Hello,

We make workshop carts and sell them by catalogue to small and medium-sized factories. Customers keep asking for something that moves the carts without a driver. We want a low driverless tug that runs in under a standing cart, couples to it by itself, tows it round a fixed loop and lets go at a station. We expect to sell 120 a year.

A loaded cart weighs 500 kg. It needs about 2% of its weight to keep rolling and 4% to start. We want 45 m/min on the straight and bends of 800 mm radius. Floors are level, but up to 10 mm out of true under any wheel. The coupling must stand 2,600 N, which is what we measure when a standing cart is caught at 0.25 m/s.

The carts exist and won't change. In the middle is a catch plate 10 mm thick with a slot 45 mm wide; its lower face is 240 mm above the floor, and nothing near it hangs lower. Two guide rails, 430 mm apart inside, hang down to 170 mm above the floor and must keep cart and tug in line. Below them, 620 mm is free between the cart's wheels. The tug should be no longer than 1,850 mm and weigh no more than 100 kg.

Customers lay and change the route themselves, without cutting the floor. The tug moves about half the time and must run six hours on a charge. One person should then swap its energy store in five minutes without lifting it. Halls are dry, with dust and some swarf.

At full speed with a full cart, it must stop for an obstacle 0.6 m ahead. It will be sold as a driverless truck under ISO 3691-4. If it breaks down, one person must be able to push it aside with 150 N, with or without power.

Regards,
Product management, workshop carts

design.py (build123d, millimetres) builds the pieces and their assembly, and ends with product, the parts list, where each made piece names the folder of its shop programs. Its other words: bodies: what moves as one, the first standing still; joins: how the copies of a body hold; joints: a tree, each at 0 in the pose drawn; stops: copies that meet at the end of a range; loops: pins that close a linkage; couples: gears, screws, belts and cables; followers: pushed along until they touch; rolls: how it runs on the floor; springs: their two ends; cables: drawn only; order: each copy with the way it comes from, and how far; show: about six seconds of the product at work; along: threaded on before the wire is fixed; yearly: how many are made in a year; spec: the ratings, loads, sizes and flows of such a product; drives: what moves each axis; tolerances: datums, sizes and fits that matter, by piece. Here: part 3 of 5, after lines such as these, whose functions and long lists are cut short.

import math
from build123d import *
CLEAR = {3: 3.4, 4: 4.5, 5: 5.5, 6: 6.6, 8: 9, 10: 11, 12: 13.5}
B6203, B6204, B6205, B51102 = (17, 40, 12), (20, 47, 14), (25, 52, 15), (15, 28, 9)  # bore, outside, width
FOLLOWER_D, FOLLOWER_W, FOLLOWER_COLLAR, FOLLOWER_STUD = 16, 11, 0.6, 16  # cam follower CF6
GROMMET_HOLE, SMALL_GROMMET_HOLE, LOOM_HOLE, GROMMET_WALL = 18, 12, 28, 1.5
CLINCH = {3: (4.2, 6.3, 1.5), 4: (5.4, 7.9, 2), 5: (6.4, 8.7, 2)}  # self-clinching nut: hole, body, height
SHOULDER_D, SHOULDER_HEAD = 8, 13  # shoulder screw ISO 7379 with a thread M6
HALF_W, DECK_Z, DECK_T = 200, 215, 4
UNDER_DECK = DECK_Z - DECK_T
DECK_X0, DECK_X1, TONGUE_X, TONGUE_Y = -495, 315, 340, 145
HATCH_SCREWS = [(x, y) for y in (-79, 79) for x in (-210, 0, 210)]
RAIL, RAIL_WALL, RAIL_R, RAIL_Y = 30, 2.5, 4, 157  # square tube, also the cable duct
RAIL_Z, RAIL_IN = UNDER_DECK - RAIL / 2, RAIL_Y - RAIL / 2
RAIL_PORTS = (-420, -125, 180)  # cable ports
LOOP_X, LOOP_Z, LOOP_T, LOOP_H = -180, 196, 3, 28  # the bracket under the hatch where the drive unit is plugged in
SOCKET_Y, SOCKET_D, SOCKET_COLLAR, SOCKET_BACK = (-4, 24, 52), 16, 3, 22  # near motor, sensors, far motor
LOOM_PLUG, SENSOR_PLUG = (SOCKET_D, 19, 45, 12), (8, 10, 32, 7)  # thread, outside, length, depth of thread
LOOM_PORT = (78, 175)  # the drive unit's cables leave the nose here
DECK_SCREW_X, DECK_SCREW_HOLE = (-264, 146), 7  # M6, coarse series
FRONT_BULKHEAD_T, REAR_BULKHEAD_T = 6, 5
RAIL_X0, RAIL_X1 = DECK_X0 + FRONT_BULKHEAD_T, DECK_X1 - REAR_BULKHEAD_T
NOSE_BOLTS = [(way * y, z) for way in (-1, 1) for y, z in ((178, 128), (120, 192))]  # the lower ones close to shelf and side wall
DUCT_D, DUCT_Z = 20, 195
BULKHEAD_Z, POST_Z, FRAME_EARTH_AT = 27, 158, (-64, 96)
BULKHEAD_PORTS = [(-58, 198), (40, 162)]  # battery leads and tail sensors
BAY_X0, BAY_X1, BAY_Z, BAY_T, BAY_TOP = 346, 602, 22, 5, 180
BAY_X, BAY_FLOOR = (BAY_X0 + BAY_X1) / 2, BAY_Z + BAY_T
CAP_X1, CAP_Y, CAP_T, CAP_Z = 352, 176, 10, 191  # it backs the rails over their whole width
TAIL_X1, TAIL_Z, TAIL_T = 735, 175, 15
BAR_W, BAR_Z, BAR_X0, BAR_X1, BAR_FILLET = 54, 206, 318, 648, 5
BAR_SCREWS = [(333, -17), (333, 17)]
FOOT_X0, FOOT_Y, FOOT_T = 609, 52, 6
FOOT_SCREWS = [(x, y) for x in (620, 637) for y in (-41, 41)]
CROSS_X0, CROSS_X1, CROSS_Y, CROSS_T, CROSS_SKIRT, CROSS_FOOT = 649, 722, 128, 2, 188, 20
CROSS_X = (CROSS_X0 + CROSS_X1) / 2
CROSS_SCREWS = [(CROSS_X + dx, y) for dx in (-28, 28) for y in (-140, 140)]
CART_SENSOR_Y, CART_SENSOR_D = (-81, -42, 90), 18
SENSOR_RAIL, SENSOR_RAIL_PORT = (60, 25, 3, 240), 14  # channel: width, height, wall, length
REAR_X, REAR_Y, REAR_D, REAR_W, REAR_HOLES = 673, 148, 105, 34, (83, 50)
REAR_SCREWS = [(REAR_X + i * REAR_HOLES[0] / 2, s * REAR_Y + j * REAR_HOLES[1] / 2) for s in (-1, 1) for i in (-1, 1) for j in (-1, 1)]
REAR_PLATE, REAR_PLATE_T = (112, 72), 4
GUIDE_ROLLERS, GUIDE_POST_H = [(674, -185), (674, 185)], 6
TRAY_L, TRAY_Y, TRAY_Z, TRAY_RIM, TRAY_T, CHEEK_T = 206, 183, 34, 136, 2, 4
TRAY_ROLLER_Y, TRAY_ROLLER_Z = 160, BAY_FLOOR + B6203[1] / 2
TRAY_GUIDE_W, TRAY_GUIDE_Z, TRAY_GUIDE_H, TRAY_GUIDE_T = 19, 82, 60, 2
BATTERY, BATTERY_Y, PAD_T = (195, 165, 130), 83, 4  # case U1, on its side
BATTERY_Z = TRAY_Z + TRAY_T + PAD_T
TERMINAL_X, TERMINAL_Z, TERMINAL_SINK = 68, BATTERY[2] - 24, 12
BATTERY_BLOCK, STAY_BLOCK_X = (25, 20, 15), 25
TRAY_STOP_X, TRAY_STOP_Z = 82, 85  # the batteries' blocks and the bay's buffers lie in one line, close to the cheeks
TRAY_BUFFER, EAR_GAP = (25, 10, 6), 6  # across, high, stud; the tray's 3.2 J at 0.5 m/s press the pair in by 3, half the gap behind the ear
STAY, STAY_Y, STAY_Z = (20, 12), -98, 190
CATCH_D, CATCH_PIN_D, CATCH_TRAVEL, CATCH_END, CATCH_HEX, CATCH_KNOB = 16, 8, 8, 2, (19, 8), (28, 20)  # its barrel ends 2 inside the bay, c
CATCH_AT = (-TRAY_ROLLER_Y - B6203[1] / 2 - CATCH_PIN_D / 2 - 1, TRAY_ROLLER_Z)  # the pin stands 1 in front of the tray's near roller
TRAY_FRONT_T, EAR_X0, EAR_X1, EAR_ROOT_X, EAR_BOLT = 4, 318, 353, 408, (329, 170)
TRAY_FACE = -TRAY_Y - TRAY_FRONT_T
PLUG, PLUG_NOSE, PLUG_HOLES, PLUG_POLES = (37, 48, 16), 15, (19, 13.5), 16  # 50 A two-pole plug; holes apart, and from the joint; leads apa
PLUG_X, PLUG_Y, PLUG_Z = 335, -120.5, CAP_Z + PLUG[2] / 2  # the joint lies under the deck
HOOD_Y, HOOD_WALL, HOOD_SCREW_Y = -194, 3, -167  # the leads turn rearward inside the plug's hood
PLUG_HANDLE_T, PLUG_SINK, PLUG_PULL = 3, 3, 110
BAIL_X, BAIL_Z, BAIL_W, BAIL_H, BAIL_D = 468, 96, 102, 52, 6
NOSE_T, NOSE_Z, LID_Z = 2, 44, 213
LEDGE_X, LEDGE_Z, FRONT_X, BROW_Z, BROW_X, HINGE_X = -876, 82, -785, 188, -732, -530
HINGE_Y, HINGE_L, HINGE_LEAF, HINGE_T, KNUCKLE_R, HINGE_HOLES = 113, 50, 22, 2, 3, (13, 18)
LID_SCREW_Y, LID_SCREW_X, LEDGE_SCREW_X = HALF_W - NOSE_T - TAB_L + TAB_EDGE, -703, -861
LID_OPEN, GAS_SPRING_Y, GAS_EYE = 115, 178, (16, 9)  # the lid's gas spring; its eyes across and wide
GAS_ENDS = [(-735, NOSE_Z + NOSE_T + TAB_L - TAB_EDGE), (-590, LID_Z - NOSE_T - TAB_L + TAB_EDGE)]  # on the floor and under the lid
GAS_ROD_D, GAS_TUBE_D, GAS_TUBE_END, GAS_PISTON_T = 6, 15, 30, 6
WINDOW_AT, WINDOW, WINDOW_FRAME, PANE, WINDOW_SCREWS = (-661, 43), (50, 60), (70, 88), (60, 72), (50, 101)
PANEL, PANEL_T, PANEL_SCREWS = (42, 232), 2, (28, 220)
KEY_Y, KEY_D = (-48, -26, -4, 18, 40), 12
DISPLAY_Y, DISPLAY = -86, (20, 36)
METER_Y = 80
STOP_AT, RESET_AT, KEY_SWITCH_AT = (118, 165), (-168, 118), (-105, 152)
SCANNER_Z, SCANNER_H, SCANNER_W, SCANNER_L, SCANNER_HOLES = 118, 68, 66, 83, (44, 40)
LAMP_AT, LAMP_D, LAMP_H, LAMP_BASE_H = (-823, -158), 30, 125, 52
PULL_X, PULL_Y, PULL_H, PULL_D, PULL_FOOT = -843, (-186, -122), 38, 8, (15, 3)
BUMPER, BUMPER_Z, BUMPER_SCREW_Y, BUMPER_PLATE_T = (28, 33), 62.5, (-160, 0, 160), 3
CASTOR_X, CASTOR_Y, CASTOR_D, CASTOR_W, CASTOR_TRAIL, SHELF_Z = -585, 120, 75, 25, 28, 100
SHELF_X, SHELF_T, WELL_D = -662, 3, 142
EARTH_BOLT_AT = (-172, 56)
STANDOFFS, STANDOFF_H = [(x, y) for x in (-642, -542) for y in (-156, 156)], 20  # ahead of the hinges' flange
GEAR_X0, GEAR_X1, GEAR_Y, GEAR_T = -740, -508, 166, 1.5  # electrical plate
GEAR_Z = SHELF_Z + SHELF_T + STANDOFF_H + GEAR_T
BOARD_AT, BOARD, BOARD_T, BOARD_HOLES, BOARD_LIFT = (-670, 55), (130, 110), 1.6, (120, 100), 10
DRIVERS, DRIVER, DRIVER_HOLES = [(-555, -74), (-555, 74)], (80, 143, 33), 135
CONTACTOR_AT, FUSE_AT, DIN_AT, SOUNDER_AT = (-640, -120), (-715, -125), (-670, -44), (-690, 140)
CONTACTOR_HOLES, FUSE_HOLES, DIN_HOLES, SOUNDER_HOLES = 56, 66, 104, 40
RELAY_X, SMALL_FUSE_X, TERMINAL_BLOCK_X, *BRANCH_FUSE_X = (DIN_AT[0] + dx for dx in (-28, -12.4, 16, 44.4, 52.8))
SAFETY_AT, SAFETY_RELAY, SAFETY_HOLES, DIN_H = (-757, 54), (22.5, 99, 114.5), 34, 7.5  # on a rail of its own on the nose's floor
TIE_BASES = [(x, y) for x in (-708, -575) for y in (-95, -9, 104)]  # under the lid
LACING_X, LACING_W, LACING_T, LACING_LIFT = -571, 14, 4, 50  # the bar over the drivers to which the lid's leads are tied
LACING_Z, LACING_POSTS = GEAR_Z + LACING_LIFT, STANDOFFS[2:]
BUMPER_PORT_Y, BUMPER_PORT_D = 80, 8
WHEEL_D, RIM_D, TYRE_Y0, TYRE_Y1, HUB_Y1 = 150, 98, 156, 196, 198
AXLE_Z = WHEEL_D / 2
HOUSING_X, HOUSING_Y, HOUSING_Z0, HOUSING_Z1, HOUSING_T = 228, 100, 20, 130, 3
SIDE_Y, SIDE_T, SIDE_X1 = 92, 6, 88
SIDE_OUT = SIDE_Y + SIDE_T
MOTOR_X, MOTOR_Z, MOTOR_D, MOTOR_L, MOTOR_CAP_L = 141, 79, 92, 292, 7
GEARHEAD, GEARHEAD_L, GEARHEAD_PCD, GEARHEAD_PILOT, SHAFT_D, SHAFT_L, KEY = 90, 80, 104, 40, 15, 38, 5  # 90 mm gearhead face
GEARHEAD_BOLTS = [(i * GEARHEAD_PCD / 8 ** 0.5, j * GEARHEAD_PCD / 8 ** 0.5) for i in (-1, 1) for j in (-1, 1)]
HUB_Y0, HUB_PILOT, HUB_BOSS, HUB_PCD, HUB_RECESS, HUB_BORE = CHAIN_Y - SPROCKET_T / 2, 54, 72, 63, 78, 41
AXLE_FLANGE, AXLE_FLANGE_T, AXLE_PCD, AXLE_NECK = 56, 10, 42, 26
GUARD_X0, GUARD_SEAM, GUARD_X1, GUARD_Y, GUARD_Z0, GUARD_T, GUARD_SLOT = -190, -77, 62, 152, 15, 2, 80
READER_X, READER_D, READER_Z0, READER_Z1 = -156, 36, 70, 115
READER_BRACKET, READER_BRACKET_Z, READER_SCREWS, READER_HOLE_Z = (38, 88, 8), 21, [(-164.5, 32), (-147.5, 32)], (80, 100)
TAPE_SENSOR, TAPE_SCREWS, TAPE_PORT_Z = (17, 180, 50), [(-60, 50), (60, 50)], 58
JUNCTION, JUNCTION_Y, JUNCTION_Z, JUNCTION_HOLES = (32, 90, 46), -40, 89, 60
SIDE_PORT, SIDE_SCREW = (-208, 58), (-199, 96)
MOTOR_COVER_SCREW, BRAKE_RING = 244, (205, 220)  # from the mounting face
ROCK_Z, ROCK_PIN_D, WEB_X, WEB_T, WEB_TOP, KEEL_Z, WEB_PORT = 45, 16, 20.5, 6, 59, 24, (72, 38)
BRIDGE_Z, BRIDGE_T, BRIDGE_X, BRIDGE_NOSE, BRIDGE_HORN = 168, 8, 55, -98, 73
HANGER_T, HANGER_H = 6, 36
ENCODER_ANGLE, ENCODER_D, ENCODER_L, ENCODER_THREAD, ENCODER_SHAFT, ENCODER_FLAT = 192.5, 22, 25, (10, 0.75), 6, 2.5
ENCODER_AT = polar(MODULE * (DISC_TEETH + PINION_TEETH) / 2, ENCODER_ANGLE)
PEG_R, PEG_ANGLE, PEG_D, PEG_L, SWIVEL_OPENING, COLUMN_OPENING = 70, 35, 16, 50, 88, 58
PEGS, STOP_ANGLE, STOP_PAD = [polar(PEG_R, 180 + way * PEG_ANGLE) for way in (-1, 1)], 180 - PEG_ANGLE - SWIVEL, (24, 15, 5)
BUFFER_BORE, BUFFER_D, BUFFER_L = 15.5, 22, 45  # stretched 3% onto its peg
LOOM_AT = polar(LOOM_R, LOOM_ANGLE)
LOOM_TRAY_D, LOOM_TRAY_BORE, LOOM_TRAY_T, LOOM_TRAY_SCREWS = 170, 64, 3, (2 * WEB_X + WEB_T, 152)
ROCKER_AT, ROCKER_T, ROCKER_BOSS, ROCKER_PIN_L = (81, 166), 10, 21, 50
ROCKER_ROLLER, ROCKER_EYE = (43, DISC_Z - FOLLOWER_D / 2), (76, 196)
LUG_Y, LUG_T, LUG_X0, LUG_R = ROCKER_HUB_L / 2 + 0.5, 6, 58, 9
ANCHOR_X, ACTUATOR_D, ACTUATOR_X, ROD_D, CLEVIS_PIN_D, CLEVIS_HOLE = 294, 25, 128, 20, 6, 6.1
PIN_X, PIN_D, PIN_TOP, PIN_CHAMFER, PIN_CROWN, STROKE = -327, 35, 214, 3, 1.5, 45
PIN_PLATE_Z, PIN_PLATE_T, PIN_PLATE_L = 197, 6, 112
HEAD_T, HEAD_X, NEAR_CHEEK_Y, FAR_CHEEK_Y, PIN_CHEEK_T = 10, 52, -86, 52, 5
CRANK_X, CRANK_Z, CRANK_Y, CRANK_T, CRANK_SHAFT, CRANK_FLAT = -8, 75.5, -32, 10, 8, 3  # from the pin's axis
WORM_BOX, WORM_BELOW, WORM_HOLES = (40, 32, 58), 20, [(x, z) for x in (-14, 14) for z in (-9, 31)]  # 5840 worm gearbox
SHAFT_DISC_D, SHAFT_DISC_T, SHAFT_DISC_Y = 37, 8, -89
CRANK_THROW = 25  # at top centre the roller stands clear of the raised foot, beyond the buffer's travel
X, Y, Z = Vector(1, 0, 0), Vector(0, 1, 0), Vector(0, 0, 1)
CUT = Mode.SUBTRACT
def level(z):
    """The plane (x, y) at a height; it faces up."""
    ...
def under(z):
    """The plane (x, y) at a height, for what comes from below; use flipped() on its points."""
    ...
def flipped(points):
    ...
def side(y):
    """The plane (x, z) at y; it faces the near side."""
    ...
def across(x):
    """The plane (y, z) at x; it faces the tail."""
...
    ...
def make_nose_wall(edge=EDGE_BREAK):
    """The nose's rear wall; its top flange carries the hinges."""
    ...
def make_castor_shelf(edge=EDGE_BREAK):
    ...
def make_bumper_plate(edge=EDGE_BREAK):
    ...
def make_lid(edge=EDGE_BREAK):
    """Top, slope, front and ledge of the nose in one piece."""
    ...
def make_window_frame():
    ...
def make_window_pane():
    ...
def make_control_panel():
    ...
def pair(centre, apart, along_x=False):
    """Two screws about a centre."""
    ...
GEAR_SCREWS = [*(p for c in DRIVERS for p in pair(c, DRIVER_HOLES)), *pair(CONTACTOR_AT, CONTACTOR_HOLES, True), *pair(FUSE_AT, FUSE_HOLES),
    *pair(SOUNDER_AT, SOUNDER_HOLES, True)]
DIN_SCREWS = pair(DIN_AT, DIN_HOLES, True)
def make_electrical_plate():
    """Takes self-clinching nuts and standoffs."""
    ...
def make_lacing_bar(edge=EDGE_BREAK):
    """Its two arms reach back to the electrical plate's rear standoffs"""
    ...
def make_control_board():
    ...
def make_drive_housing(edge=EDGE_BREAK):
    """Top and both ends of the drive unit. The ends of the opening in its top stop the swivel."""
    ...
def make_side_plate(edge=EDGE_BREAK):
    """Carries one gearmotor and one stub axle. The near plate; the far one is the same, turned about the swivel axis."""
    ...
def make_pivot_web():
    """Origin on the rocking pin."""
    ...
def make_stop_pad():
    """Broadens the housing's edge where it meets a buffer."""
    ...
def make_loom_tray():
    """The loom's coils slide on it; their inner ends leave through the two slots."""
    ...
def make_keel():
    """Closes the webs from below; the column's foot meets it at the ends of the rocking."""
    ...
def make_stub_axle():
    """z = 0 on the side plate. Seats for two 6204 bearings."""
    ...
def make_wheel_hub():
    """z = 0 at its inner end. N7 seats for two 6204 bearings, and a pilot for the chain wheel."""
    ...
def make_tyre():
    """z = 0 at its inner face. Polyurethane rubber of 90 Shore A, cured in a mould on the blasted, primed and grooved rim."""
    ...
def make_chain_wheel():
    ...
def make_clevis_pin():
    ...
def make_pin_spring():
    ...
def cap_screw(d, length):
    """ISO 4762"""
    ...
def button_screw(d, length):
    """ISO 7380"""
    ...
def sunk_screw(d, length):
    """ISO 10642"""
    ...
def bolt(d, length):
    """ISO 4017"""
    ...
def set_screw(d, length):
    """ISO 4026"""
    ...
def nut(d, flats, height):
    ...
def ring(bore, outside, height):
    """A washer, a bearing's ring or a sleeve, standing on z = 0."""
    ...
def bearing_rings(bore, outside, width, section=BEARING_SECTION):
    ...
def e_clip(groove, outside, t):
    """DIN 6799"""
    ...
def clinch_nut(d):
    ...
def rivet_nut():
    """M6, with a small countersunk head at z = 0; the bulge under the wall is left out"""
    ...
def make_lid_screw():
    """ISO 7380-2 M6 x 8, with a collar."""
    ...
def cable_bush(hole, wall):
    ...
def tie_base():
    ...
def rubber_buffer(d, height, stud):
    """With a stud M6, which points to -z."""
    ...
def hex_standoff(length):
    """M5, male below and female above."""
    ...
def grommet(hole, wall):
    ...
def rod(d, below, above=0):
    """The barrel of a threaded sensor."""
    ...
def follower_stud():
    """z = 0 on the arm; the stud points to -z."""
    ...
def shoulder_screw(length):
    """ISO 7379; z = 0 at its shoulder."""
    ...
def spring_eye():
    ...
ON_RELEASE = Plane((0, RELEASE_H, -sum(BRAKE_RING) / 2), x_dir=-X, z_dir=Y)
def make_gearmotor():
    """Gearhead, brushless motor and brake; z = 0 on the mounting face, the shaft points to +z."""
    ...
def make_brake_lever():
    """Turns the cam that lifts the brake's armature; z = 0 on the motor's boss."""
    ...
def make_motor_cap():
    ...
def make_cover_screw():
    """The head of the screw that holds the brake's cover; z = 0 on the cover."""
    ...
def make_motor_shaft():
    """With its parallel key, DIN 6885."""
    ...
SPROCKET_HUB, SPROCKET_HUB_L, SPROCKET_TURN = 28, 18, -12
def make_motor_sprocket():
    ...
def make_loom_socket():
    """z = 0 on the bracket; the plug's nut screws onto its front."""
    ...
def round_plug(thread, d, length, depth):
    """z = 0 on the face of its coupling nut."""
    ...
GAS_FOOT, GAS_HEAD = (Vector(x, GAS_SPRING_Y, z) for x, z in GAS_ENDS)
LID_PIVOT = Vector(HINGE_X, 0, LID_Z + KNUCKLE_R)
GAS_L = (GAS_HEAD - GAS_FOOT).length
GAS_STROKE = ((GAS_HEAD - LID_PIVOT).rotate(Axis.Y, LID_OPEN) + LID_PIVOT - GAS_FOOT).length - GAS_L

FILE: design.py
GAS_PISTON_Z = GAS_TUBE_END + 12 + GAS_STROKE


def gas_eye(z):
    """An eye of the gas spring, round the y axis at a height."""
    d, width = GAS_EYE
    bosses(side(width / 2), [(0, z)], d, width)
    holes(side(-width / 2), [(0, z)], SHOULDER_D + 0.1, width)


def make_gas_spring():
    """The tube, shut; z = 0 on the rod's eye. The piston meets its end when the lid is open."""
    r, rod, guide, top = GAS_TUBE_D / 2, GAS_ROD_D / 2 + 0.03, GAS_TUBE_END + 12, GAS_L - 16
    with BuildPart() as tube:
        revolve(turned([(rod, GAS_TUBE_END), (r, GAS_TUBE_END, 2), (r, top, 2), (3, top), (3, GAS_L - 5), (0, GAS_L - 5), (0, top - 4), (r - 1, top - 4), (r - 1, guide), (rod, guide)]))
        gas_eye(GAS_L)
    return tube.part


def make_gas_spring_rod():
    """z = 0 on its eye."""
    r, piston, top = GAS_ROD_D / 2, GAS_TUBE_D / 2 - 1.03, GAS_PISTON_Z + GAS_PISTON_T
    with BuildPart() as part:
        revolve(turned([(0, 5), (r, 5), (r, GAS_PISTON_Z), (piston, GAS_PISTON_Z), (piston, top), (0, top)]))
        gas_eye(0)
    return part.part


def make_pin_motor():
    """Origin on its shaft, in the mounting face; the motor stands along +y."""
    width, depth, height = WORM_BOX
    with BuildPart() as motor:
        extrude(oblong(-width / 2, width / 2, -WORM_BELOW, height - WORM_BELOW, 4), -depth)
        bosses(Plane((0, height - WORM_BELOW, -depth / 2), z_dir=Y), [(0, 0)], 31, 57)
        holes(level(0), [(0, 0)], CRANK_SHAFT + 0.06, depth)
        holes(level(0), WORM_HOLES, 4, 8)
    return motor.part


def make_pin_motor_shaft():
    inner, outer = NEAR_CHEEK_Y + PIN_CHEEK_T - CRANK_Y + 0.5, NEAR_CHEEK_Y + PIN_CHEEK_T - SHAFT_DISC_Y + SHAFT_DISC_T
    with BuildPart() as shaft:
        bosses(level(inner), [(0, 0)], CRANK_SHAFT - 0.02, outer - inner)
        for z0, z1 in ((inner, inner + 12), (outer - 10, outer)):
            block(-5, 5, CRANK_FLAT, 5, z0, z1, CUT)
    return shaft.part


def make_rear_fork():
    """Origin on the axle, which belongs to it. Its legs flare into the edges of its plate, and each has a pressed bead."""
    top, y, t, end, edge = TAIL_Z - TAIL_T - REAR_D / 2, REAR_W / 2 + 3, 3, REAR_PLATE[0] / 2, REAR_PLATE[1] / 2
    section, flank = Plane((0, 0, 0), x_dir=Z, z_dir=-X), Plane((0, 0, 0), x_dir=Z, z_dir=Y)
    leg = [(top, edge, 5), (70, edge, 20), (40, y + t, 20), (-14, y + t), (-14, y), (41, y, 23), (71, edge - t, 17), (top - REAR_PLATE_T, edge - t, 1)]
    bead = [(top - 6, edge - 1), (top - 10, edge + 2), (68, edge + 2, 60), (14, y + t + 2), (10, y + t - 1), (40, y + t - 1), (70, edge - 1)]
    with BuildPart() as fork:
        extrude(outline(mirrored(leg), section), end, both=True)
        extrude(outline(mirrored([(top, end), (top - 19, end, 12), (top - 25, 36, 12), (-14, 22, 14)]), flank), edge, both=True, mode=Mode.INTERSECT)
        for way in (-1, 1):
            extrude(outline([(z, way * v, *radius) for z, v, *radius in bead], section), 20, both=True)
            extrude(hexagon(13, flank.offset(way * (y + t))), way * 5.5)
        bosses(side(y), [(0, 0)], 12, 2 * y)
        holes(level(top), grid(REAR_HOLES), CLEAR[8], REAR_PLATE_T)
    return fork.part


def make_rear_disc():
    """The pressed steel centre of a rear wheel."""
    w, r = REAR_W / 2, REAR_D / 2 - 8
    with BuildPart() as disc:
        revolve(turned(mirrored([(6.05, w + 2.8), (13, w + 2.8), (13, w - 5), (r - 14, w - 7, 8), (r - 4, w, 2), (r, w)])))
        holes(level(w), circle_of(64, 3, 40), 4, 2 * w)  # of its hollow rivets
    return disc.part


def make_rear_tyre():
    with BuildPart() as tyre:
        revolve(turned(mirrored([(REAR_D / 2 - 8, REAR_W / 2), (REAR_D / 2, REAR_W / 2, 6)])))
    return tyre.part


def make_castor_stem():
    """z = 0 under the shelf."""
    with BuildPart() as stem:
        revolve(turned([(0, -18), (12, -18), (12, -14.1), (8, -14.1), (8, -7), (24, -7), (24, 0, 3), (6, 0), (6, 18), (0, 18)]))
    return stem.part


def make_castor_fork():
    axle, y = CASTOR_D / 2 - SHELF_Z, CASTOR_W / 2 + 1.5
    with BuildPart() as fork:
        bosses(level(-14), [(0, 0)], 52, 6.9)
        holes(level(0), [(0, 0)], 16.1, 14)
        for v in (y + 2.5, -y):
            extrude(outline([(-18, -13), (CASTOR_TRAIL - 8, axle - 9, 6), (CASTOR_TRAIL + 12, axle - 9, 6), (19, -13)], side(v)), 2.5)
        bosses(side(y + 5), [(CASTOR_TRAIL, axle)], 8, 2 * y + 10)
    return fork.part

def make_castor_wheel():
    w = CASTOR_W / 2
    with BuildPart() as wheel:
        revolve(turned(mirrored([(4.05, w + 1.3), (10, w + 1.3), (10, w - 4), (26, w - 4), (26, w), (CASTOR_D / 2, w, 4)])))
    return wheel.part


def make_battery():
    """It lies on its side; origin in the middle of that side. The lid faces -y, with the terminals sunk in its upper corners."""
    length, depth, height = BATTERY
    lid, floor = side(-depth / 2), side(TERMINAL_SINK - depth / 2)
    with BuildPart() as battery:
        extrude(oblong(1.5 - length / 2, length / 2 - 1.5, 0, height, 4, lid), -depth)
        extrude(oblong(-length / 2, length / 2, 0, height, 4, lid), -22)
        for way in (-1, 1):
            extrude(oblong(way * (TERMINAL_X - 18), way * length, TERMINAL_Z - 18, height, 0, floor), TERMINAL_SINK, mode=CUT)
            bosses(floor, [(way * TERMINAL_X, TERMINAL_Z)], 16, 10)
        # the vent in its recess, the seam of the valves' cover, and the seam between lid and case
        extrude(oblong(-17, 17, height - 22, height, 0, lid), -9, mode=CUT)
        bosses(lid.offset(-9), [(0, height - 10)], 14, 6)
        holes(lid, [(0, height - 10)], 6, 7)
        extrude(oblong(-length / 2, length / 2, 96, 97.5, 0, lid), -1, mode=CUT)
        extrude(oblong(-length / 2, length / 2, height - 1, height, 0, lid.offset(-22)), -1.5, mode=CUT)
        extrude(centred((150, 52), 4, level(height), (0, 35)), 1.5)
    return battery.part


def terminal_boot(height):
    """A clamp in its rubber boot; the lead leaves along +x. The taller one holds a terminal fuse."""
    with BuildPart() as boot:
        revolve(turned([(8, 0), (13, 0), (13, height, 6), (0, height), (0, 10), (8, 10)]))
        bosses(across(8.5), [(0, 13.5)], 8, 11.5)
    return boot.part


def make_plug():
    """One half of the genderless battery connector; origin in the middle of the mated pair. Its tongue enters the other half's shroud."""
    width, length, height = PLUG
    x, y, z, screws = width / 2, PLUG_NOSE / 2, height / 2, pair((0, PLUG_HOLES[1]), PLUG_HOLES[0], True)
    underside = Plane((0, 0, -z), x_dir=X, z_dir=-Z)
    with BuildPart() as plug:
        extrude(centred((width, height), 2, side(-y)), length - PLUG_NOSE)
        block(2.2 - x, x - 2.2, -y, y, 0.1, z - 2.2)
        extrude(outline([(-x, -0.1), (-x, -z, 2), (x, -z, 2), (x, -0.1), (x - 2, -0.1), (x - 2, 2 - z), (2 - x, 2 - z), (2 - x, -0.1)], side(y)), PLUG_NOSE)
        holes(underside, screws, 3.6, height)
        holes(underside, screws, 6.4, PLUG_SINK)
    return plug.part


def make_tray_catch():
    """The spring catch's barrel; z = 0 on the outside of the bay's rear wall, into which it screws."""
    (flats, height), low = CATCH_HEX, -BAY_T - CATCH_END
    with BuildPart() as catch:
        extrude(hexagon(flats, level(0)), height)
        bosses(level(low), [(0, 0)], CATCH_D, -low)
        holes(level(height), [(0, 0)], CATCH_PIN_D, height - low)
    return catch.part


def make_catch_pin():
    """With its knob, which rests on the barrel; z = 0 as for the barrel."""
    r, low, face, (knob, length) = CATCH_PIN_D / 2 - 0.02, -BAY_T - CATCH_END - CATCH_TRAVEL, CATCH_HEX[1], CATCH_KNOB
    with BuildPart() as pin:
        revolve(turned([(0, low), (r - 0.5, low), (r, low + 0.5), (r, face), (knob / 2, face), (knob / 2, face + length, 3), (0, face + length)]))
    return pin.part


def make_bail_clip():
    """z = 0 on the tray, origin level with the bail's hinge."""
    r = BAIL_D / 2 + 0.2
    with BuildPart() as clip:
        extrude(outline([(18, 0), (18, 2), (r + 2, 2), (r + 2, 2 * r + 4, 4), (-r - 2, 2 * r + 4, 4), (-r - 2, 0)], across(0)), 38, both=True)
        holes(across(38), [(0, r + 2)], 2 * r, 76)
    return clip.part


def make_bail():
    with BuildPart() as bail:
        with BuildLine() as path:
            FilletPolyline((-BAIL_W / 2, 0), (BAIL_W / 2, 0), (BAIL_W / 2, -BAIL_H), (-BAIL_W / 2, -BAIL_H), radius=10, close=True)
        with BuildSketch(Plane(path.wire() @ 0, z_dir=path.wire() % 0)):
            Circle(BAIL_D / 2)
        sweep()
    return bail.part


def hinge_leaf(way):
    """The fixed leaf with the pin (way 1), or the lid's leaf (way -1); origin on the pin."""
    r, third = KNUCKLE_R, HINGE_L / 6
    with BuildPart() as leaf:
        extrude(oblong(way * (r + 0.3), way * HINGE_LEAF, -HINGE_L / 2, HINGE_L / 2, 1.5, level(-r)), HINGE_T)
        for y0, y1 in ((-HINGE_L / 2, -third - 0.1), (third + 0.1, HINGE_L / 2)) if way > 0 else ((-third, third),):
            bosses(side(y1), [(0, 0)], 2 * r, y1 - y0)
            extrude(oblong(0, way * 2 * r, y0, y1, 0, level(-r)), HINGE_T)
        if way > 0:
            bosses(side(HINGE_L / 2), [(0, 0)], 3, HINGE_L)
        else:
            holes(side(-third), [(0, 0)], 3.1, 2 * third)
        holes(level(HINGE_T - r), pair((way * HINGE_HOLES[0], 0), 2 * HINGE_HOLES[1]), CLEAR[4], HINGE_T)
    return leaf.part


SCANNER_BACK = 20


def make_scanner_housing():
    """z = 0 on the nose's front, y up from its own middle."""
    with BuildPart() as housing:
        extrude(centred((SCANNER_W + 4, SCANNER_H), 4), SCANNER_BACK)
        holes(Plane((0, 0, 0), x_dir=-X, z_dir=-Z), grid(SCANNER_HOLES), 4, 8)
    return housing.part


def scanner_plan(r, y, back=SCANNER_BACK):
    """The scanner's D-shaped plan at a height."""
    with BuildSketch(side(y)) as sketch:
        with Locations((0, SCANNER_L - SCANNER_W / 2)):
            Circle(r)
            Rectangle(2 * r, r, align=(Align.CENTER, Align.MAX), mode=CUT)
            Rectangle(2 * r, SCANNER_L - SCANNER_W / 2 - back, align=(Align.CENTER, Align.MAX))
    return sketch.sketch


def make_scanner_head():
    """Its top has a rounded rim and a sunk panel."""
    with BuildPart() as head:
        extrude(scanner_plan(SCANNER_W / 2, SCANNER_H / 2), 26)
        fillet(head.edges().group_by(Axis.Y)[-1].sort_by(Axis.Z)[1:], 3)
        extrude(scanner_plan(SCANNER_W / 2 - 4, SCANNER_H / 2, SCANNER_BACK + 3), 1, mode=CUT)
    return head.part


def make_scanner_guard():
    with BuildPart() as guard:
        extrude(scanner_plan(SCANNER_W / 2 + 1.5, SCANNER_H / 2 - 26), 8)
    return guard.part


def make_scanner_window():
    with BuildPart() as window:
        loft([scanner_plan(SCANNER_W / 2 - 2, SCANNER_H / 2 - 34), scanner_plan(SCANNER_W / 2 - 9, -SCANNER_H / 2)])
    return window.part


def make_lamp_base():
    """Its M22 spigot goes through the ledge."""
    with BuildPart() as base:
        revolve(turned([(0, -14), (11, -14), (11, 0), (LAMP_D / 2 - 1, 0), (LAMP_D / 2 - 1, LAMP_BASE_H), (12, LAMP_BASE_H), (12, LAMP_BASE_H - 7), (0, LAMP_BASE_H - 7)]))
    return base.part


def make_lamp_lens():
    r, tier = LAMP_D / 2, (LAMP_H - LAMP_BASE_H - 9) / 2
    with BuildPart() as lens:
        revolve(turned([(0, -5), (12, -5), (12, 0), (r - 1, 0), (r, 3), (r, tier), (r - 1, tier), (r - 1, tier + 2), (r, tier + 3), (r, 2 * tier), (12, 2 * tier),
            (12, 2 * tier + 5), (0, 2 * tier + 5)]))
    return lens.part


def make_lamp_cap():
    with BuildPart() as cap:
        revolve(turned([(0, 6.5), (12, 6.5), (12, 0), (LAMP_D / 2, 0), (LAMP_D / 2, 9, 2), (3, 9), (3, 8), (0, 8)]))
    return cap.part


def panel_device(d, bezel, height, behind):
    """The bezel and threaded barrel of a button or switch; z = 0 on the panel."""
    with BuildPart() as device:
        revolve(turned([(0, -behind), (d / 2, -behind), (d / 2, 0), (bezel / 2, 0), (bezel / 2, height, 1), (0, height)]))
    return device.part


def make_stop_button():
    """Its tall collar has six slots."""
    with BuildPart() as button:
        add(panel_device(22, 29, STOP_BEZEL_H, DEVICE_L))
        with Locations((0, 0, STOP_BEZEL_H - 11)), PolarLocations(14.5, 6):
            Box(4, 6, 12, mode=CUT)
    return button.part


def make_mushroom():
    with BuildPart() as head:
        revolve(turned([(0, 0), (20, 0, 1), (20, 9, 4), (10, 13, 20), (0, 13)]))
    return head.part


def make_display():
    """It snaps into the panel by a clip at each end."""
    end = DISPLAY[1] / 2
    with BuildPart() as display:
        extrude(centred(DISPLAY), -14)
        extrude(centred((DISPLAY[0] + 4, DISPLAY[1] + 4), 1), 4)
        extrude(outline([(-end - 0.5, -PANEL_T), (end + 0.5, -PANEL_T), (end, -7), (-end, -7)], across(0)), 4, both=True)
    return display.part


def make_pull_handle():
    span = PULL_Y[1] - PULL_Y[0]
    with BuildPart() as handle:
        with BuildLine() as path:
            FilletPolyline((0, 0, 0), (0, 0, PULL_H), (0, span, PULL_H), (0, span, 0), radius=12)
        with BuildSketch():
            Circle(PULL_D / 2)
        sweep()
        bosses(level(0), [(0, 0), (0, span)], *PULL_FOOT)
        holes(Plane((0, 0, 0), x_dir=-X, z_dir=-Z), [(0, 0), (0, span)], 4, 10)
    return handle.part


def make_bumper_rubber():
    """z = 0 on the nose, pointing forward; y up."""
    depth, height = BUMPER
    with BuildPart() as rubber:
        extrude(outline([(-height / 2, 0), (height / 2, 0), (height / 2, depth, 6), (-height / 2, depth, 6)], across(0)), HALF_W, both=True)
        block(4 - HALF_W, HALF_W - 4, -12, 12, 0, 9, CUT)
    return rubber.part


def make_bumper_rail():
    with BuildPart() as rail:
        block(4 - HALF_W, HALF_W - 4, -12, 12, 0, 9)
        holes(Plane((0, 0, 0), x_dir=X, z_dir=-Z), [(y, 0) for y in BUMPER_SCREW_Y], 5, 8.5)
    return rail.part


def footed_unit(size, apart, along_x=False, radius=2):
    """An electrical unit on a foot 2 thick with two holes for M4."""
    foot = (apart + 10, size[1]) if along_x else (size[0], apart + 10)
    with BuildPart() as unit:
        extrude(centred(foot, radius), 2)
        extrude(centred(size[:2], radius), size[2])
        holes(level(2), pair((0, 0), apart, along_x), CLEAR[4], 2)
    return unit.part


def make_motor_driver():
    width, length, height = DRIVER
    with BuildPart() as driver:
        extrude(centred((width, length + 2), 2), 2)
        block(-width / 2 + 12, width / 2, 10 - length / 2, length / 2 - 10, 2, height)
        block(-width / 2, 12 - width / 2, -50, 50, 2, 18)
        for k in range(6):
            block(-20 + 10 * k, -15 + 10 * k, -length / 2, length / 2, height - 7, height, CUT)
        holes(level(2), pair((0, 0), DRIVER_HOLES), CLEAR[4], 2)
    return driver.part


def din_rail(apart):
    """IEC 60715 TH 35-7.5, with two holes."""
    with BuildPart() as rail:
        extrude(outline([(-17.5, 7.5), (-17.5, 6.5), (-13.5, 6.5), (-13.5, 0), (13.5, 0), (13.5, 6.5), (17.5, 6.5), (17.5, 7.5), (12.5, 7.5), (12.5, 1), (-12.5, 1),
            (-12.5, 7.5)], across(0)), apart / 2 + 8, both=True)
        holes(level(1), pair((0, 0), apart, True), CLEAR[4], 1)
    return rail.part


def rail_unit(width, length, height):
    """A unit that clips over the DIN rail; z = 0 on the rail's lips."""
    with BuildPart() as unit:
        extrude(outline([(-length / 2, -3), (length / 2, -3), (length / 2, height * 0.6), (length / 4, height * 0.6), (length / 4, height), (-length / 4, height),
            (-length / 4, height * 0.6), (-length / 2, height * 0.6)], across(0)), width / 2, both=True)
        block(-width, width, -17.5, 17.5, -1, 0, CUT)
        block(-width, width, -17, 17, -3, -1, CUT)
    return unit.part


# ================================================================ places
def each(piece, plane, points=((0, 0),)):
    """Copies that stand on a plane."""
    return [plane.location * Location(p) * piece for p in points]


def both_sides(copies):
    """The near side's copies, and the same turned about the swivel axis for the far side."""
    return [Rot(0, 0, turn) * c for turn in (0, 180) for c in copies]


def on_axle(y):
    return at((0, -y, AXLE_Z), -Y)


ON_PANEL = ON_SLOPE.offset(PANEL_T)
ON_MOTOR = at((-MOTOR_X, -SIDE_Y, MOTOR_Z), -Y)
ON_BRAKE_LEVER = ON_MOTOR * ON_RELEASE.location
ON_SPROCKET = at((-MOTOR_X, -HUB_Y0, MOTOR_Z), -Y)
ON_READER_BRACKET = at((READER_X, -GUARD_Y, READER_BRACKET_Z), -Y)
ON_ROCKER = at((ROCKER_AT[0], 0, ROCKER_AT[1]), -Y)
ON_LIFT_ROLLER = at((ROCKER_ROLLER[0], -ROCKER_T / 2, ROCKER_ROLLER[1]), -Y)
CRANK_AT = Vector(PIN_X + CRANK_X, CRANK_Y, CRANK_Z)
ON_CRANK_ROLLER = at(CRANK_AT - Z * CRANK_THROW, Y)
ON_PIN_MOTOR = at((CRANK_AT.X, NEAR_CHEEK_Y + PIN_CHEEK_T, CRANK_Z), -Y)
ON_PLUG = Pos(PLUG_X, PLUG_Y, PLUG_Z)
ON_SCANNER = at((FRONT_X, 0, SCANNER_Z + SCANNER_H / 2), -X, -Y)
ON_BUMPER = at((LEDGE_X, 0, BUMPER_Z), -X, -Y)
HINGE_Z, BOARD_Z = LID_PIVOT.Z, GEAR_Z - GEAR_T + BOARD_LIFT
BAIL_Y = TRAY_FACE - BAIL_D / 2 - 2.2
REAR_WHEELS = [(REAR_X, y, REAR_D / 2) for y in (-REAR_Y, REAR_Y)]
CASTORS = [(CASTOR_X, y) for y in (-CASTOR_Y, CASTOR_Y)]
CASTOR_WHEELS = [(x + CASTOR_TRAIL, y, CASTOR_D / 2) for x, y in CASTORS]
TRAY_ROLLERS = [((BAY_X + way * TRAY_L / 2, y, TRAY_ROLLER_Z), X * way) for way in (-1, 1) for y in (-TRAY_ROLLER_Y, TRAY_ROLLER_Y)]
BATTERIES = [Pos(BAY_X, -BATTERY_Y, BATTERY_Z), Pos(BAY_X, BATTERY_Y, BATTERY_Z) * Rot(0, 0, 180)]
TERMINALS = [place * at((way * TERMINAL_X, TERMINAL_SINK - BATTERY[1] / 2, TERMINAL_Z), -Y, Z) for way in (1, -1) for place in BATTERIES]  # plus poles first
BATTERY_BLOCKS = [at((BAY_X + way * x, y, z), axis) for x, y, z, axis in (
    (STAY_BLOCK_X, STAY_Y, STAY_Z - STAY[1] / 2, -Z), (TRAY_STOP_X, -TRAY_Y, TRAY_STOP_Z, Y), (TRAY_STOP_X, TRAY_Y - TRAY_T, TRAY_STOP_Z, -Y)) for way in (-1, 1)]
TRAY_GUIDES = [at((BAY_X + way * (BAY_X - BAY_X0 - BAY_T), y, TRAY_GUIDE_Z + TRAY_GUIDE_H / 2), -Z * way, -X * way) for way, y in ((-1, -174), (-1, 140), (1, -100), (1, 140))]
TRAY_STOPS = [(Vector(BAY_X + way * TRAY_STOP_X, TRAY_Y + TRAY_BUFFER[1], TRAY_STOP_Z), X * way) for way in (-1, 1)]
ON_LOCK = at((EAR_BOLT[0], EAR_GAP - TRAY_Y, EAR_BOLT[1]), -Y)
STOP_PADS = [Rot(0, 0, way * STOP_ANGLE) * at((PEG_R, -way * (BUFFER_D + STOP_PAD[2]) / 2, HOUSING_Z1 - HOUSING_T - STOP_PAD[1] / 2), Y) for way in (-1, 1)]
ON_ENCODER = Pos(*ENCODER_AT, 0) * Rot(0, 0, ENCODER_ANGLE - 90)
ON_JUNCTION = across(HOUSING_X - HOUSING_T).location * Pos(JUNCTION_Y, JUNCTION_Z)
ON_GAS_SPRING = at(GAS_FOOT, GAS_HEAD - GAS_FOOT, Y.cross(GAS_HEAD - GAS_FOOT))
GAS_TAB_Y, NOSE_FLOOR = GAS_SPRING_Y - GAS_EYE[1] / 2 - 0.5, NOSE_Z + NOSE_T
DECK_SCREWS = [(x, y) for x in DECK_SCREW_X for y in (-RAIL_Y, RAIL_Y)]
UNDER_SLOPE = Plane(ON_SLOPE.offset(-NOSE_T).origin, x_dir=ON_SLOPE.x_dir, z_dir=-ON_SLOPE.z_dir)
LID_SCREWS = [(x, y, z) for x, z in ((LID_SCREW_X, LID_Z), (LEDGE_SCREW_X, LEDGE_Z)) for y in (-LID_SCREW_Y, LID_SCREW_Y)]
CLEVIS_PINS = [(ROCKER_EYE[0], -ROD_D / 2, ROCKER_EYE[1]), (ANCHOR_X, -ROD_D / 2, ROCKER_EYE[1])]
GROMMETS = [at((x, way * RAIL_IN, RAIL_Z), -Y * way) for way, x in ((-1, RAIL_PORTS[2]), *((1, x) for x in RAIL_PORTS))]
SMALL_GROMMETS = [at((CROSS_X - SENSOR_RAIL[0] / 2, 0, TAIL_Z + SENSOR_RAIL[1] - SENSOR_RAIL_PORT), -X), at((-HOUSING_X, 0, TAPE_PORT_Z), -X)]
MARKER_SENSOR = (88, 18, 16)
DEVICE_L, STOP_BEZEL_H = 34, 26

if __name__ == "__main__":
    tab, washer_m8, large_washer_m8 = make_tab(), ring(8.4, 16, 1.6), ring(8.4, 24, 2)
    cap_m8x16, cap_m8x20, button_m4x8, button_m5x10, button_m3x6 = cap_screw(8, 16), cap_screw(8, 20), button_screw(4, 8), button_screw(5, 10), button_screw(3, 6)
    nut_m6, panel_nut, button_m4x6, bolt_m6x10 = nut(6, 10, 5.2), nut(22, 27, 5), button_screw(4, 6), bolt(6, 10)
    clinch_m3, clinch_m4, clinch_m5 = (clinch_nut(d) for d in CLINCH)
    wheel_rings, guide_rings, roller_rings = bearing_rings(*B6204), bearing_rings(*B6205, 9.5), bearing_rings(*B6203, 3.7)
    stud, roller, thrust_bearing = follower_stud(), ring(8.04, FOLLOWER_D, FOLLOWER_W), ring(*B51102)
    battery, boot, plug, display = make_battery(), terminal_boot(18), make_plug(), make_display()
    rail, guide, hanger, lug, eye, pin_spring = make_rail(), make_tray_guide(), make_hanger(), make_rocker_lug(), spring_eye(), make_pin_spring()
    rear_fork, rear_disc, rear_tyre, castor_wheel, roller_bush = make_rear_fork(), make_rear_disc(), make_rear_tyre(), make_castor_wheel(), make_roller_bush()
    web, clevis_pin, clevis_clip, rubber_grommet, cart_sensor = make_pivot_web(), make_clevis_pin(), e_clip(5, 11, 0.7), grommet(GROMMET_HOLE, 3), rod(CART_SENSOR_D, 32, 3)
    pin_switch, button_m6x16, sunk_m4x12, sunk_m5x16 = rod(8, 6.5, 25), button_screw(6, 16), sunk_screw(4, 12), sunk_screw(5, 16)
    roller_washer, lid_screw, sunk_m6x12, stop_pad, battery_block = ring(6.6, 22, 2), make_lid_screw(), sunk_screw(6, 12), make_stop_pad(), make_battery_block()
    terminal_fuse, fuse_terminal, sensor_plug = terminal_boot(27), rail_unit(8, 60, 45), round_plug(*SENSOR_PLUG)
    origin = Location((0, 0, 0))

    assembly = Compound(children=[
        # frame weldment
        *[Pos(0, y, RAIL_Z) * rail for y in (-RAIL_Y, RAIL_Y)],  # Rail
        Pos(DECK_X0, 0, 0) * make_front_bulkhead(),  # Front bulkhead-1
        Pos(RAIL_X1, 0, 0) * make_rear_bulkhead(),  # Rear bulkhead-1
        Pos(0, 0, CAP_Z) * make_bulkhead_cap(),  # Bulkhead cap-1
        ON_LOCK * make_lock_block(),  # Lock block-1
        origin * make_cradle(),  # Cradle-1
        *[place * guide for place in TRAY_GUIDES],  # Tray guide
        *[at(p, Y, way) * make_buffer_lug() for p, way in TRAY_STOPS],  # Buffer lug
        *[at(p, -Y) * rubber_buffer(*TRAY_BUFFER) for p, way in TRAY_STOPS],  # Tray buffer
        Pos(0, 0, TAIL_Z) * make_tail_plate(),  # Tail plate-1
        at((CROSS_X, 0, TAIL_Z + SENSOR_RAIL[1]), -Z, Y) * make_sensor_rail(),  # Sensor rail-1
        Pos(PIN_X, 0, PIN_PLATE_Z) * make_pin_plate(),  # Pin plate-1
        Pos(0, 0, BRIDGE_Z) * make_bridge(),  # Bridge-1
        *both_sides([at((0, HANGER_T - RAIL_IN, BRIDGE_Z), -Y) * hanger]),  # Hanger
        *[Pos(0, way * (LUG_Y + LUG_T / 2), 0) * ON_ROCKER * lug for way in (-1, 1)],  # Rocker lug
        at((ANCHOR_X, 0, ROCKER_EYE[1]), -Y) * make_anchor_lug(),  # Anchor lug-1
        at((LOOP_X, 0, LOOP_Z), X) * make_loop_bracket(),  # Loop bracket-1
        *each(make_loom_socket(), across(LOOP_X), [(y, LOOP_Z) for y in SOCKET_Y]),  # Loom socket
        *[at((LOOP_X - LOOP_T, y, LOOP_Z), -X) * nut(SOCKET_D, 19, 4) for y in SOCKET_Y],  # Socket nut
        *each(round_plug(*LOOM_PLUG), across(LOOP_X + SOCKET_COLLAR), [(y, LOOP_Z) for y in SOCKET_Y]),  # Loom plug
        at((RAIL_X1, *FRAME_EARTH_AT), -X) * button_screw(5, 8),  # Frame earth screw-1
        *[place * rubber_grommet for place in GROMMETS],  # Grommet
        *[at((RAIL_X1, y, z), -X) * grommet(GROMMET_HOLE, REAR_BULKHEAD_T) for y, z in BULKHEAD_PORTS],  # Bulkhead grommet
        *[place * grommet(SMALL_GROMMET_HOLE, 3) for place in SMALL_GROMMETS],  # Small grommet
        *each(grommet(SMALL_GROMMET_HOLE, SIDE_T), side(-SIDE_OUT), [SIDE_PORT]),  # Side grommet
        *[at((DECK_X0 - NOSE_T, y, DUCT_Z), -X) * grommet(DUCT_D, NOSE_T + FRONT_BULKHEAD_T) for y in (-RAIL_Y, RAIL_Y)],  # Duct grommet
        at((DECK_X0 - NOSE_T, *LOOM_PORT), -X) * grommet(LOOM_HOLE, NOSE_T),  # Wall grommet-1
        Pos(*LOOM_AT, BRIDGE_Z) * grommet(LOOM_HOLE, BRIDGE_T),  # Bridge grommet-1
        at((BAR_SCREWS[0][0], 0, CAP_Z - CAP_T), -Z) * cable_bush(SMALL_GROMMET_HOLE, CAP_T),  # Cap bush-1
        *each(rivet_nut(), level(UNDER_DECK), DECK_SCREWS),  # Rivet nut
        # deck
        origin * make_deck(),  # Deck-1
        *[at((x, y, UNDER_DECK), Z, Y * math.copysign(1, y)) * tab for x, y in HATCH_SCREWS],  # Hatch tab
        Pos(0, 0, DECK_Z) * make_hatch(),  # Hatch-1
        *each(sunk_m6x12, level(DECK_Z), DECK_SCREWS),  # Deck screw
        *each(sunk_screw(6, 10), level(DECK_Z), HATCH_SCREWS),  # Hatch screw
        # tail
        origin * make_tie_bar(),  # Tie bar-1
        Pos(0, 0, TAIL_Z) * make_bar_foot(),  # Bar foot-1
        *each(cap_m8x20, level(BAR_Z - 5), BAR_SCREWS),  # Tie bar screw
        *each(cap_m8x16, level(TAIL_Z + FOOT_T), FOOT_SCREWS),  # Foot screw
        Pos(CROSS_X, 0, TAIL_Z) * make_crossbar(),  # Crossbar-1
        *each(button_m5x10, level(TAIL_Z + CROSS_T), CROSS_SCREWS),  # Crossbar screw
        *[Pos(CROSS_X, y, TAIL_Z + SENSOR_RAIL[1]) * cart_sensor for y in CART_SENSOR_Y],  # Cart sensor
        *each(nut(CART_SENSOR_D, 24, 4), under(TAIL_Z + SENSOR_RAIL[1] - SENSOR_RAIL[2]), flipped([(CROSS_X, y) for y in CART_SENSOR_Y])),  # Cart sensor nut
        *[Pos(p) * rear_fork for p in REAR_WHEELS],  # Rear fork
        *[at(p, Y) * rear_disc for p in REAR_WHEELS],  # Rear wheel
        *[at(p, Y) * rear_tyre for p in REAR_WHEELS],  # Rear tyre
        *each(cap_m8x16, under(TAIL_Z - TAIL_T - REAR_PLATE_T), flipped(REAR_SCREWS)),  # Castor screw
        *each(make_roller_post(), level(TAIL_Z), GUIDE_ROLLERS),  # Roller post
        *each(guide_rings[0], level(TAIL_Z + GUIDE_POST_H), GUIDE_ROLLERS),  # Guide roller inner ring
        *each(guide_rings[1], level(TAIL_Z + GUIDE_POST_H), GUIDE_ROLLERS),  # Guide roller
        *each(ring(10.5, 30, 2.5), level(TAIL_Z + GUIDE_POST_H + B6205[2]), GUIDE_ROLLERS),  # Guide roller washer
        *each(bolt(10, 35), level(TAIL_Z + GUIDE_POST_H + B6205[2] + 2.5), GUIDE_ROLLERS),  # Guide roller bolt
        # battery tray
        Pos(BAY_X, 0, 0) * make_tray_pan(),  # Tray pan-1
        Pos(BAY_X - (TRAY_L - CHEEK_T) / 2, 0, 0) * make_front_cheek(),  # Front cheek-1
        Pos(BAY_X + (TRAY_L - CHEEK_T) / 2, 0, 0) * make_rear_cheek(),  # Rear cheek-1
        origin * make_tray_front(),  # Tray front-1
        at((BAIL_X, TRAY_FACE, BAIL_Z), -Y) * make_bail_clip(),  # Bail clip-1
        at((BAIL_X, BAIL_Y, BAIL_Z), -Y) * make_bail(),  # Bail-1
        *[at(p, way) * roller_washer for p, way in TRAY_ROLLERS],  # Tray roller washer
        *[at(p, way) * Pos(0, 0, 2) * roller_rings[0] for p, way in TRAY_ROLLERS],  # Tray roller inner ring
        *[at(p, way) * Pos(0, 0, 2) * roller_rings[1] for p, way in TRAY_ROLLERS],  # Tray roller
        *[at(p, way) * Pos(0, 0, 2 + B6203[2]) * roller_bush for p, way in TRAY_ROLLERS],  # Roller bush
        *[at(p, -way) * Pos(0, 0, CHEEK_T) * sunk_m5x16 for p, way in TRAY_ROLLERS],  # Tray roller screw
        Pos(BAY_X, 0, TRAY_Z + TRAY_T) * make_battery_pad(),  # Battery pad-1
        *[place * battery for place in BATTERIES],  # Battery
        *[place * terminal_fuse for place in TERMINALS[:2]],  # Terminal fuse
        *[place * boot for place in TERMINALS[2:]],  # Terminal clamp
        *[place * battery_block for place in BATTERY_BLOCKS],  # Battery block
        Pos(BAY_X, STAY_Y, STAY_Z) * make_tray_stay(),  # Tray stay-1
        *[at((BAY_X + way * TRAY_L / 2, STAY_Y, STAY_Z), X * way) * button_m6x16 for way in (-1, 1)],  # Stay screw
        ON_PLUG * plug,  # Battery plug-1
        ON_PLUG * Rot(180, 0, 0) * plug,  # Battery socket-1
        Pos(0, 0, CAP_Z + PLUG[2]) * make_plug_handle(),  # Plug handle-1
        Pos(0, 0, CAP_Z + PLUG[2]) * make_plug_hood(),  # Plug hood-1
        *each(button_m3x6, under(CAP_Z + PLUG[2] - HOOD_WALL), flipped(HOOD_SCREWS)),  # Hood screw
        *each(button_screw(3, 16), under(CAP_Z + PLUG_SINK), flipped(plug_screws(-1))),  # Plug screw
        *each(button_screw(3, 20), level(CAP_Z + PLUG[2] - PLUG_SINK), plug_screws(1)),  # Socket screw
        ON_LOCK * shoulder_screw(EAR_GAP + TRAY_FRONT_T),  # Tray bolt-1
        at((BAY_X1, *CATCH_AT), X) * make_tray_catch(),  # Tray catch-1
        at((BAY_X1, *CATCH_AT), X) * make_catch_pin(),  # Catch pin-1

        # nose
        origin * make_nose_tub(),  # Nose tub-1
        origin * make_nose_wall(),  # Nose wall-1
        origin * make_castor_shelf(),  # Castor shelf-1
        Pos(LEDGE_X, 0, 0) * make_bumper_plate(),  # Bumper plate-1
        *[at((x, y, z - NOSE_T), Z, Y * math.copysign(1, y)) * tab for x, y, z in LID_SCREWS],  # Lid tab
        *[at((x, GAS_TAB_Y, z), Y, way) * tab for (x, z), way in zip(GAS_ENDS, (-Z, Z))],  # Gas spring tab
        ON_GAS_SPRING * make_gas_spring(),  # Gas spring-1
        ON_GAS_SPRING * make_gas_spring_rod(),  # Gas spring rod-1
        *[at((x, GAS_TAB_Y, z), Y) * shoulder_screw(GAS_EYE[1] + 1) for x, z in GAS_ENDS],  # Gas spring screw
        *each(ring(6.4, 18, 1.6), Plane((DECK_X0 - NOSE_T, 0, 0), x_dir=-Y, z_dir=-X), NOSE_BOLTS),  # Nose washer
        *each(cap_screw(6, 10), Plane((DECK_X0 - NOSE_T - 1.6, 0, 0), x_dir=-Y, z_dir=-X), NOSE_BOLTS),  # Nose screw
        *each(bolt_m6x10, across(DECK_X0), [EARTH_BOLT_AT]),  # Earth bolt
        at((DECK_X0 - NOSE_T, *EARTH_BOLT_AT), -X) * nut_m6,  # Earth nut-1
        *each(make_castor_stem(), level(SHELF_Z), CASTORS),  # Castor stem
        *each(make_castor_fork(), level(SHELF_Z), CASTORS),  # Castor fork
        *[at(p, Y) * castor_wheel for p in CASTOR_WHEELS],  # Castor wheel
        *each(nut(12, 18, 14), level(SHELF_Z + SHELF_T), CASTORS),  # Castor nut
        ON_BUMPER * make_bumper_rail(),  # Bumper rail-1
        ON_BUMPER * make_bumper_rubber(),  # Bumper-1
        *each(button_m5x10, across(LEDGE_X + BUMPER_PLATE_T), [(y, BUMPER_Z) for y in BUMPER_SCREW_Y]),  # Bumper screw
        *each(cable_bush(BUMPER_PORT_D, BUMPER_PLATE_T), across(LEDGE_X + BUMPER_PLATE_T), [(BUMPER_PORT_Y, BUMPER_Z)]),  # Bumper bush
        *each(clinch_m5, under(SHELF_Z), flipped(STANDOFFS)),  # Shelf nut
        *each(clinch_m4, under(LID_Z - NOSE_T), flipped(hinge_screws(1))),  # Hinge nut
        *each(clinch_m4, under(NOSE_Z), flipped(pair(SAFETY_AT, SAFETY_HOLES, True))),  # Floor nut
        *each(din_rail(SAFETY_HOLES), level(NOSE_FLOOR), [SAFETY_AT]),  # Relay rail
        *each(button_m4x6, level(NOSE_FLOOR + 1), pair(SAFETY_AT, SAFETY_HOLES, True)),  # Relay rail screw
        Pos(*SAFETY_AT, NOSE_FLOOR + DIN_H) * rail_unit(*SAFETY_RELAY),  # Safety relay-1
        # electrical plate
        *each(hex_standoff(STANDOFF_H), level(SHELF_Z + SHELF_T), STANDOFFS),  # Plate standoff
        Pos(0, 0, GEAR_Z) * make_electrical_plate(),  # Electrical plate-1
        *each(button_m5x10, level(GEAR_Z), STANDOFFS[:2]),  # Plate screw
        *each(hex_standoff(LACING_LIFT), level(GEAR_Z), LACING_POSTS),  # Lacing standoff
        Pos(0, 0, LACING_Z) * make_lacing_bar(),  # Lacing bar-1
        *each(button_m5x10, level(LACING_Z + LACING_T), LACING_POSTS),  # Lacing bar screw
        *each(clinch_m4, under(GEAR_Z - GEAR_T), flipped(GEAR_SCREWS + DIN_SCREWS)),  # Clinch nut
        *each(ring(3, 4.2, BOARD_LIFT), level(GEAR_Z - GEAR_T), grid(BOARD_HOLES, BOARD_AT)),  # Board standoff
        Pos(*BOARD_AT, BOARD_Z) * make_control_board(),  # Control board-1
        *each(button_m3x6, level(BOARD_Z + BOARD_T), grid(BOARD_HOLES, BOARD_AT)),  # Board screw
        *each(make_motor_driver(), level(GEAR_Z), DRIVERS),  # Motor driver
        *each(footed_unit((44, 44, 56), CONTACTOR_HOLES, True, 8), level(GEAR_Z), [CONTACTOR_AT]),  # Contactor
        *each(footed_unit((26, 54, 28), FUSE_HOLES), level(GEAR_Z), [FUSE_AT]),  # Fuse holder
        *each(footed_unit((30, 30, 18), SOUNDER_HOLES, True, 14), level(GEAR_Z), [SOUNDER_AT]),  # Sounder
        *each(button_m4x6, level(GEAR_Z + 2), GEAR_SCREWS),  # Unit screw
        *each(din_rail(DIN_HOLES), level(GEAR_Z), [DIN_AT]),  # DIN rail
        *each(button_m4x6, level(GEAR_Z + 1), DIN_SCREWS),  # DIN rail screw
        Pos(RELAY_X, DIN_AT[1], GEAR_Z + DIN_H) * rail_unit(22.5, 72, 60.5),  # Stop relay-1
        Pos(SMALL_FUSE_X, DIN_AT[1], GEAR_Z + DIN_H) * fuse_terminal,  # Control fuse-1
        *[Pos(x, DIN_AT[1], GEAR_Z + DIN_H) * fuse_terminal for x in BRANCH_FUSE_X],  # Driver fuse
        Pos(TERMINAL_BLOCK_X, DIN_AT[1], GEAR_Z + DIN_H) * rail_unit(48, 56, 40),  # Terminal block-1
        # lid
        origin * make_lid(),  # Lid-1
        *each(hinge_leaf(1), level(HINGE_Z), [(HINGE_X, -HINGE_Y), (HINGE_X, HINGE_Y)]),  # Fixed leaf
        *each(hinge_leaf(-1), level(HINGE_Z), [(HINGE_X, -HINGE_Y), (HINGE_X, HINGE_Y)]),  # Lid leaf
        *each(button_m4x6, level(LID_Z + HINGE_T), hinge_screws(1)),  # Hinge screw
        *each(button_m4x6, level(LID_Z + HINGE_T), hinge_screws(-1)),  # Leaf screw
        *[Pos(p) * lid_screw for p in LID_SCREWS],  # Lid screw
        *each(clinch_m4, under(LID_Z - NOSE_T), flipped(hinge_screws(-1))),  # Leaf nut
        *each(clinch_m3, under(LID_Z - NOSE_T), flipped(grid(WINDOW_SCREWS, WINDOW_AT))),  # Window nut
        *each(clinch_m3, UNDER_SLOPE, grid(PANEL_SCREWS)),  # Slope nut
        *each(tie_base(), under(LID_Z - NOSE_T), flipped(TIE_BASES)),  # Cable tie base
        Pos(*WINDOW_AT, LID_Z) * make_window_frame(),  # Window frame-1
        Pos(*WINDOW_AT, LID_Z) * make_window_pane(),  # Window pane-1
        *each(button_m3x6, level(LID_Z + NOSE_T), grid(WINDOW_SCREWS, WINDOW_AT)),  # Window screw
        ON_SLOPE.location * make_control_panel(),  # Control panel-1
        *each(button_m3x6, ON_PANEL, grid(PANEL_SCREWS)),  # Panel screw
        *each(panel_device(KEY_D, 15, 3, 16), ON_PANEL, [(0, y) for y in KEY_Y]),  # Panel key
        *each(nut(KEY_D, 14, 2.5), ON_SLOPE.offset(-2.5), [(0, y) for y in KEY_Y]),  # Key nut
        *each(display, ON_PANEL, [(0, DISPLAY_Y)]),  # Station display
        *each(display, ON_PANEL, [(0, METER_Y)]),  # Battery meter
        at((FRONT_X, *STOP_AT), -X) * make_stop_button(),  # Stop button-1
        at((FRONT_X - STOP_BEZEL_H, *STOP_AT), -X) * make_mushroom(),  # Stop button head-1
        at((FRONT_X, *RESET_AT), -X) * panel_device(22, 29, 12, DEVICE_L),  # Reset button-1
        at((FRONT_X, *KEY_SWITCH_AT), -X) * panel_device(22, 29, 6, DEVICE_L),  # Main switch-1
        *each(panel_nut, across(FRONT_X + NOSE_T), [STOP_AT, RESET_AT, KEY_SWITCH_AT]),  # Panel nut
        ON_SCANNER * make_scanner_housing(),  # Scanner-1
        ON_SCANNER * make_scanner_head(),  # Scanner head-1
        ON_SCANNER * make_scanner_guard(),  # Scanner guard-1
        ON_SCANNER * make_scanner_window(),  # Scanner window-1
        *each(button_m4x8, across(FRONT_X + NOSE_T), SCANNER_SCREWS),  # Scanner screw
        Pos(*LAMP_AT, LEDGE_Z) * make_lamp_base(),  # Signal tower-1
        Pos(*LAMP_AT, LEDGE_Z + LAMP_BASE_H) * make_lamp_lens(),  # Tower lens-1
        Pos(*LAMP_AT, LEDGE_Z + LAMP_H - 9) * make_lamp_cap(),  # Tower cap-1
        at((*LAMP_AT, LEDGE_Z - NOSE_T), -Z) * panel_nut,  # Tower nut-1
        Pos(PULL_X, PULL_Y[0], LEDGE_Z) * make_pull_handle(),  # Pull handle-1
        *each(button_m4x8, under(LEDGE_Z - NOSE_T), flipped([(PULL_X, y) for y in PULL_Y])),  # Pull handle screw
        # drive unit
        origin * make_drive_housing(),  # Drive housing-1
        *both_sides([make_side_plate()]),  # Side plate
        *[at((way * (WEB_X + WEB_T / 2), 0, ROCK_Z), X) * web for way in (-1, 1)],  # Pivot web
        *[at((way * (WEB_X + WEB_T), *WEB_PORT), X * way) * grommet(GROMMET_HOLE, WEB_T) for way in (-1, 1)],  # Web grommet
        *[place * stop_pad for place in STOP_PADS],  # Stop pad
        Pos(0, 0, WEB_TOP) * make_loom_tray(),  # Loom tray-1
        *each(sunk_screw(3, 8), level(WEB_TOP + LOOM_TRAY_T), grid(LOOM_TRAY_SCREWS)),  # Loom tray screw
        Pos(0, 0, KEEL_Z) * make_keel(),  # Keel-1
        *both_sides([ON_MOTOR * make_gearmotor()]),  # Drive motor
        *both_sides([ON_MOTOR * Pos(0, 0, MOTOR_CAP_L - MOTOR_L) * Rot(180, 0, 0) * make_motor_cap()]),  # Motor cap
        *both_sides([ON_MOTOR * at((0, GEARHEAD / 2, -MOTOR_COVER_SCREW), Y) * make_cover_screw()]),  # Brake cover screw
        *both_sides([ON_BRAKE_LEVER * make_brake_lever()]),  # Brake lever
        *both_sides([ON_MOTOR * make_motor_shaft()]),  # Motor shaft
        *both_sides(each(washer_m8, Plane(ON_MOTOR).offset(SIDE_T), GEARHEAD_BOLTS)),  # Motor washer
        *both_sides(each(cap_m8x20, Plane(ON_MOTOR).offset(SIDE_T + 1.6), GEARHEAD_BOLTS)),  # Motor screw
        *both_sides([ON_SPROCKET * make_motor_sprocket()]),  # Motor sprocket
        *both_sides([ON_SPROCKET * at((0, SHAFT_D / 2 + 8, -SPROCKET_HUB_L / 2), Y) * set_screw(5, 6)]),  # Sprocket set screw
        *both_sides([on_axle(SIDE_OUT) * make_stub_axle()]),  # Stub axle
        *both_sides(each(cap_screw(6, 16), Plane(on_axle(SIDE_OUT + AXLE_FLANGE_T)), circle_of(AXLE_PCD, 4))),  # Axle screw
        *both_sides([on_axle(HUB_Y0) * make_wheel_hub()]),  # Wheel hub
        *both_sides([on_axle(TYRE_Y0) * make_tyre()]),  # Tyre
        *both_sides([on_axle(HUB_Y0) * make_chain_wheel()]),  # Chain wheel
        *both_sides(each(cap_screw(4, 12), Plane(on_axle(HUB_Y0) * Rot(180, 0, 0)), circle_of(HUB_PCD, 6, 0))),  # Chain wheel screw
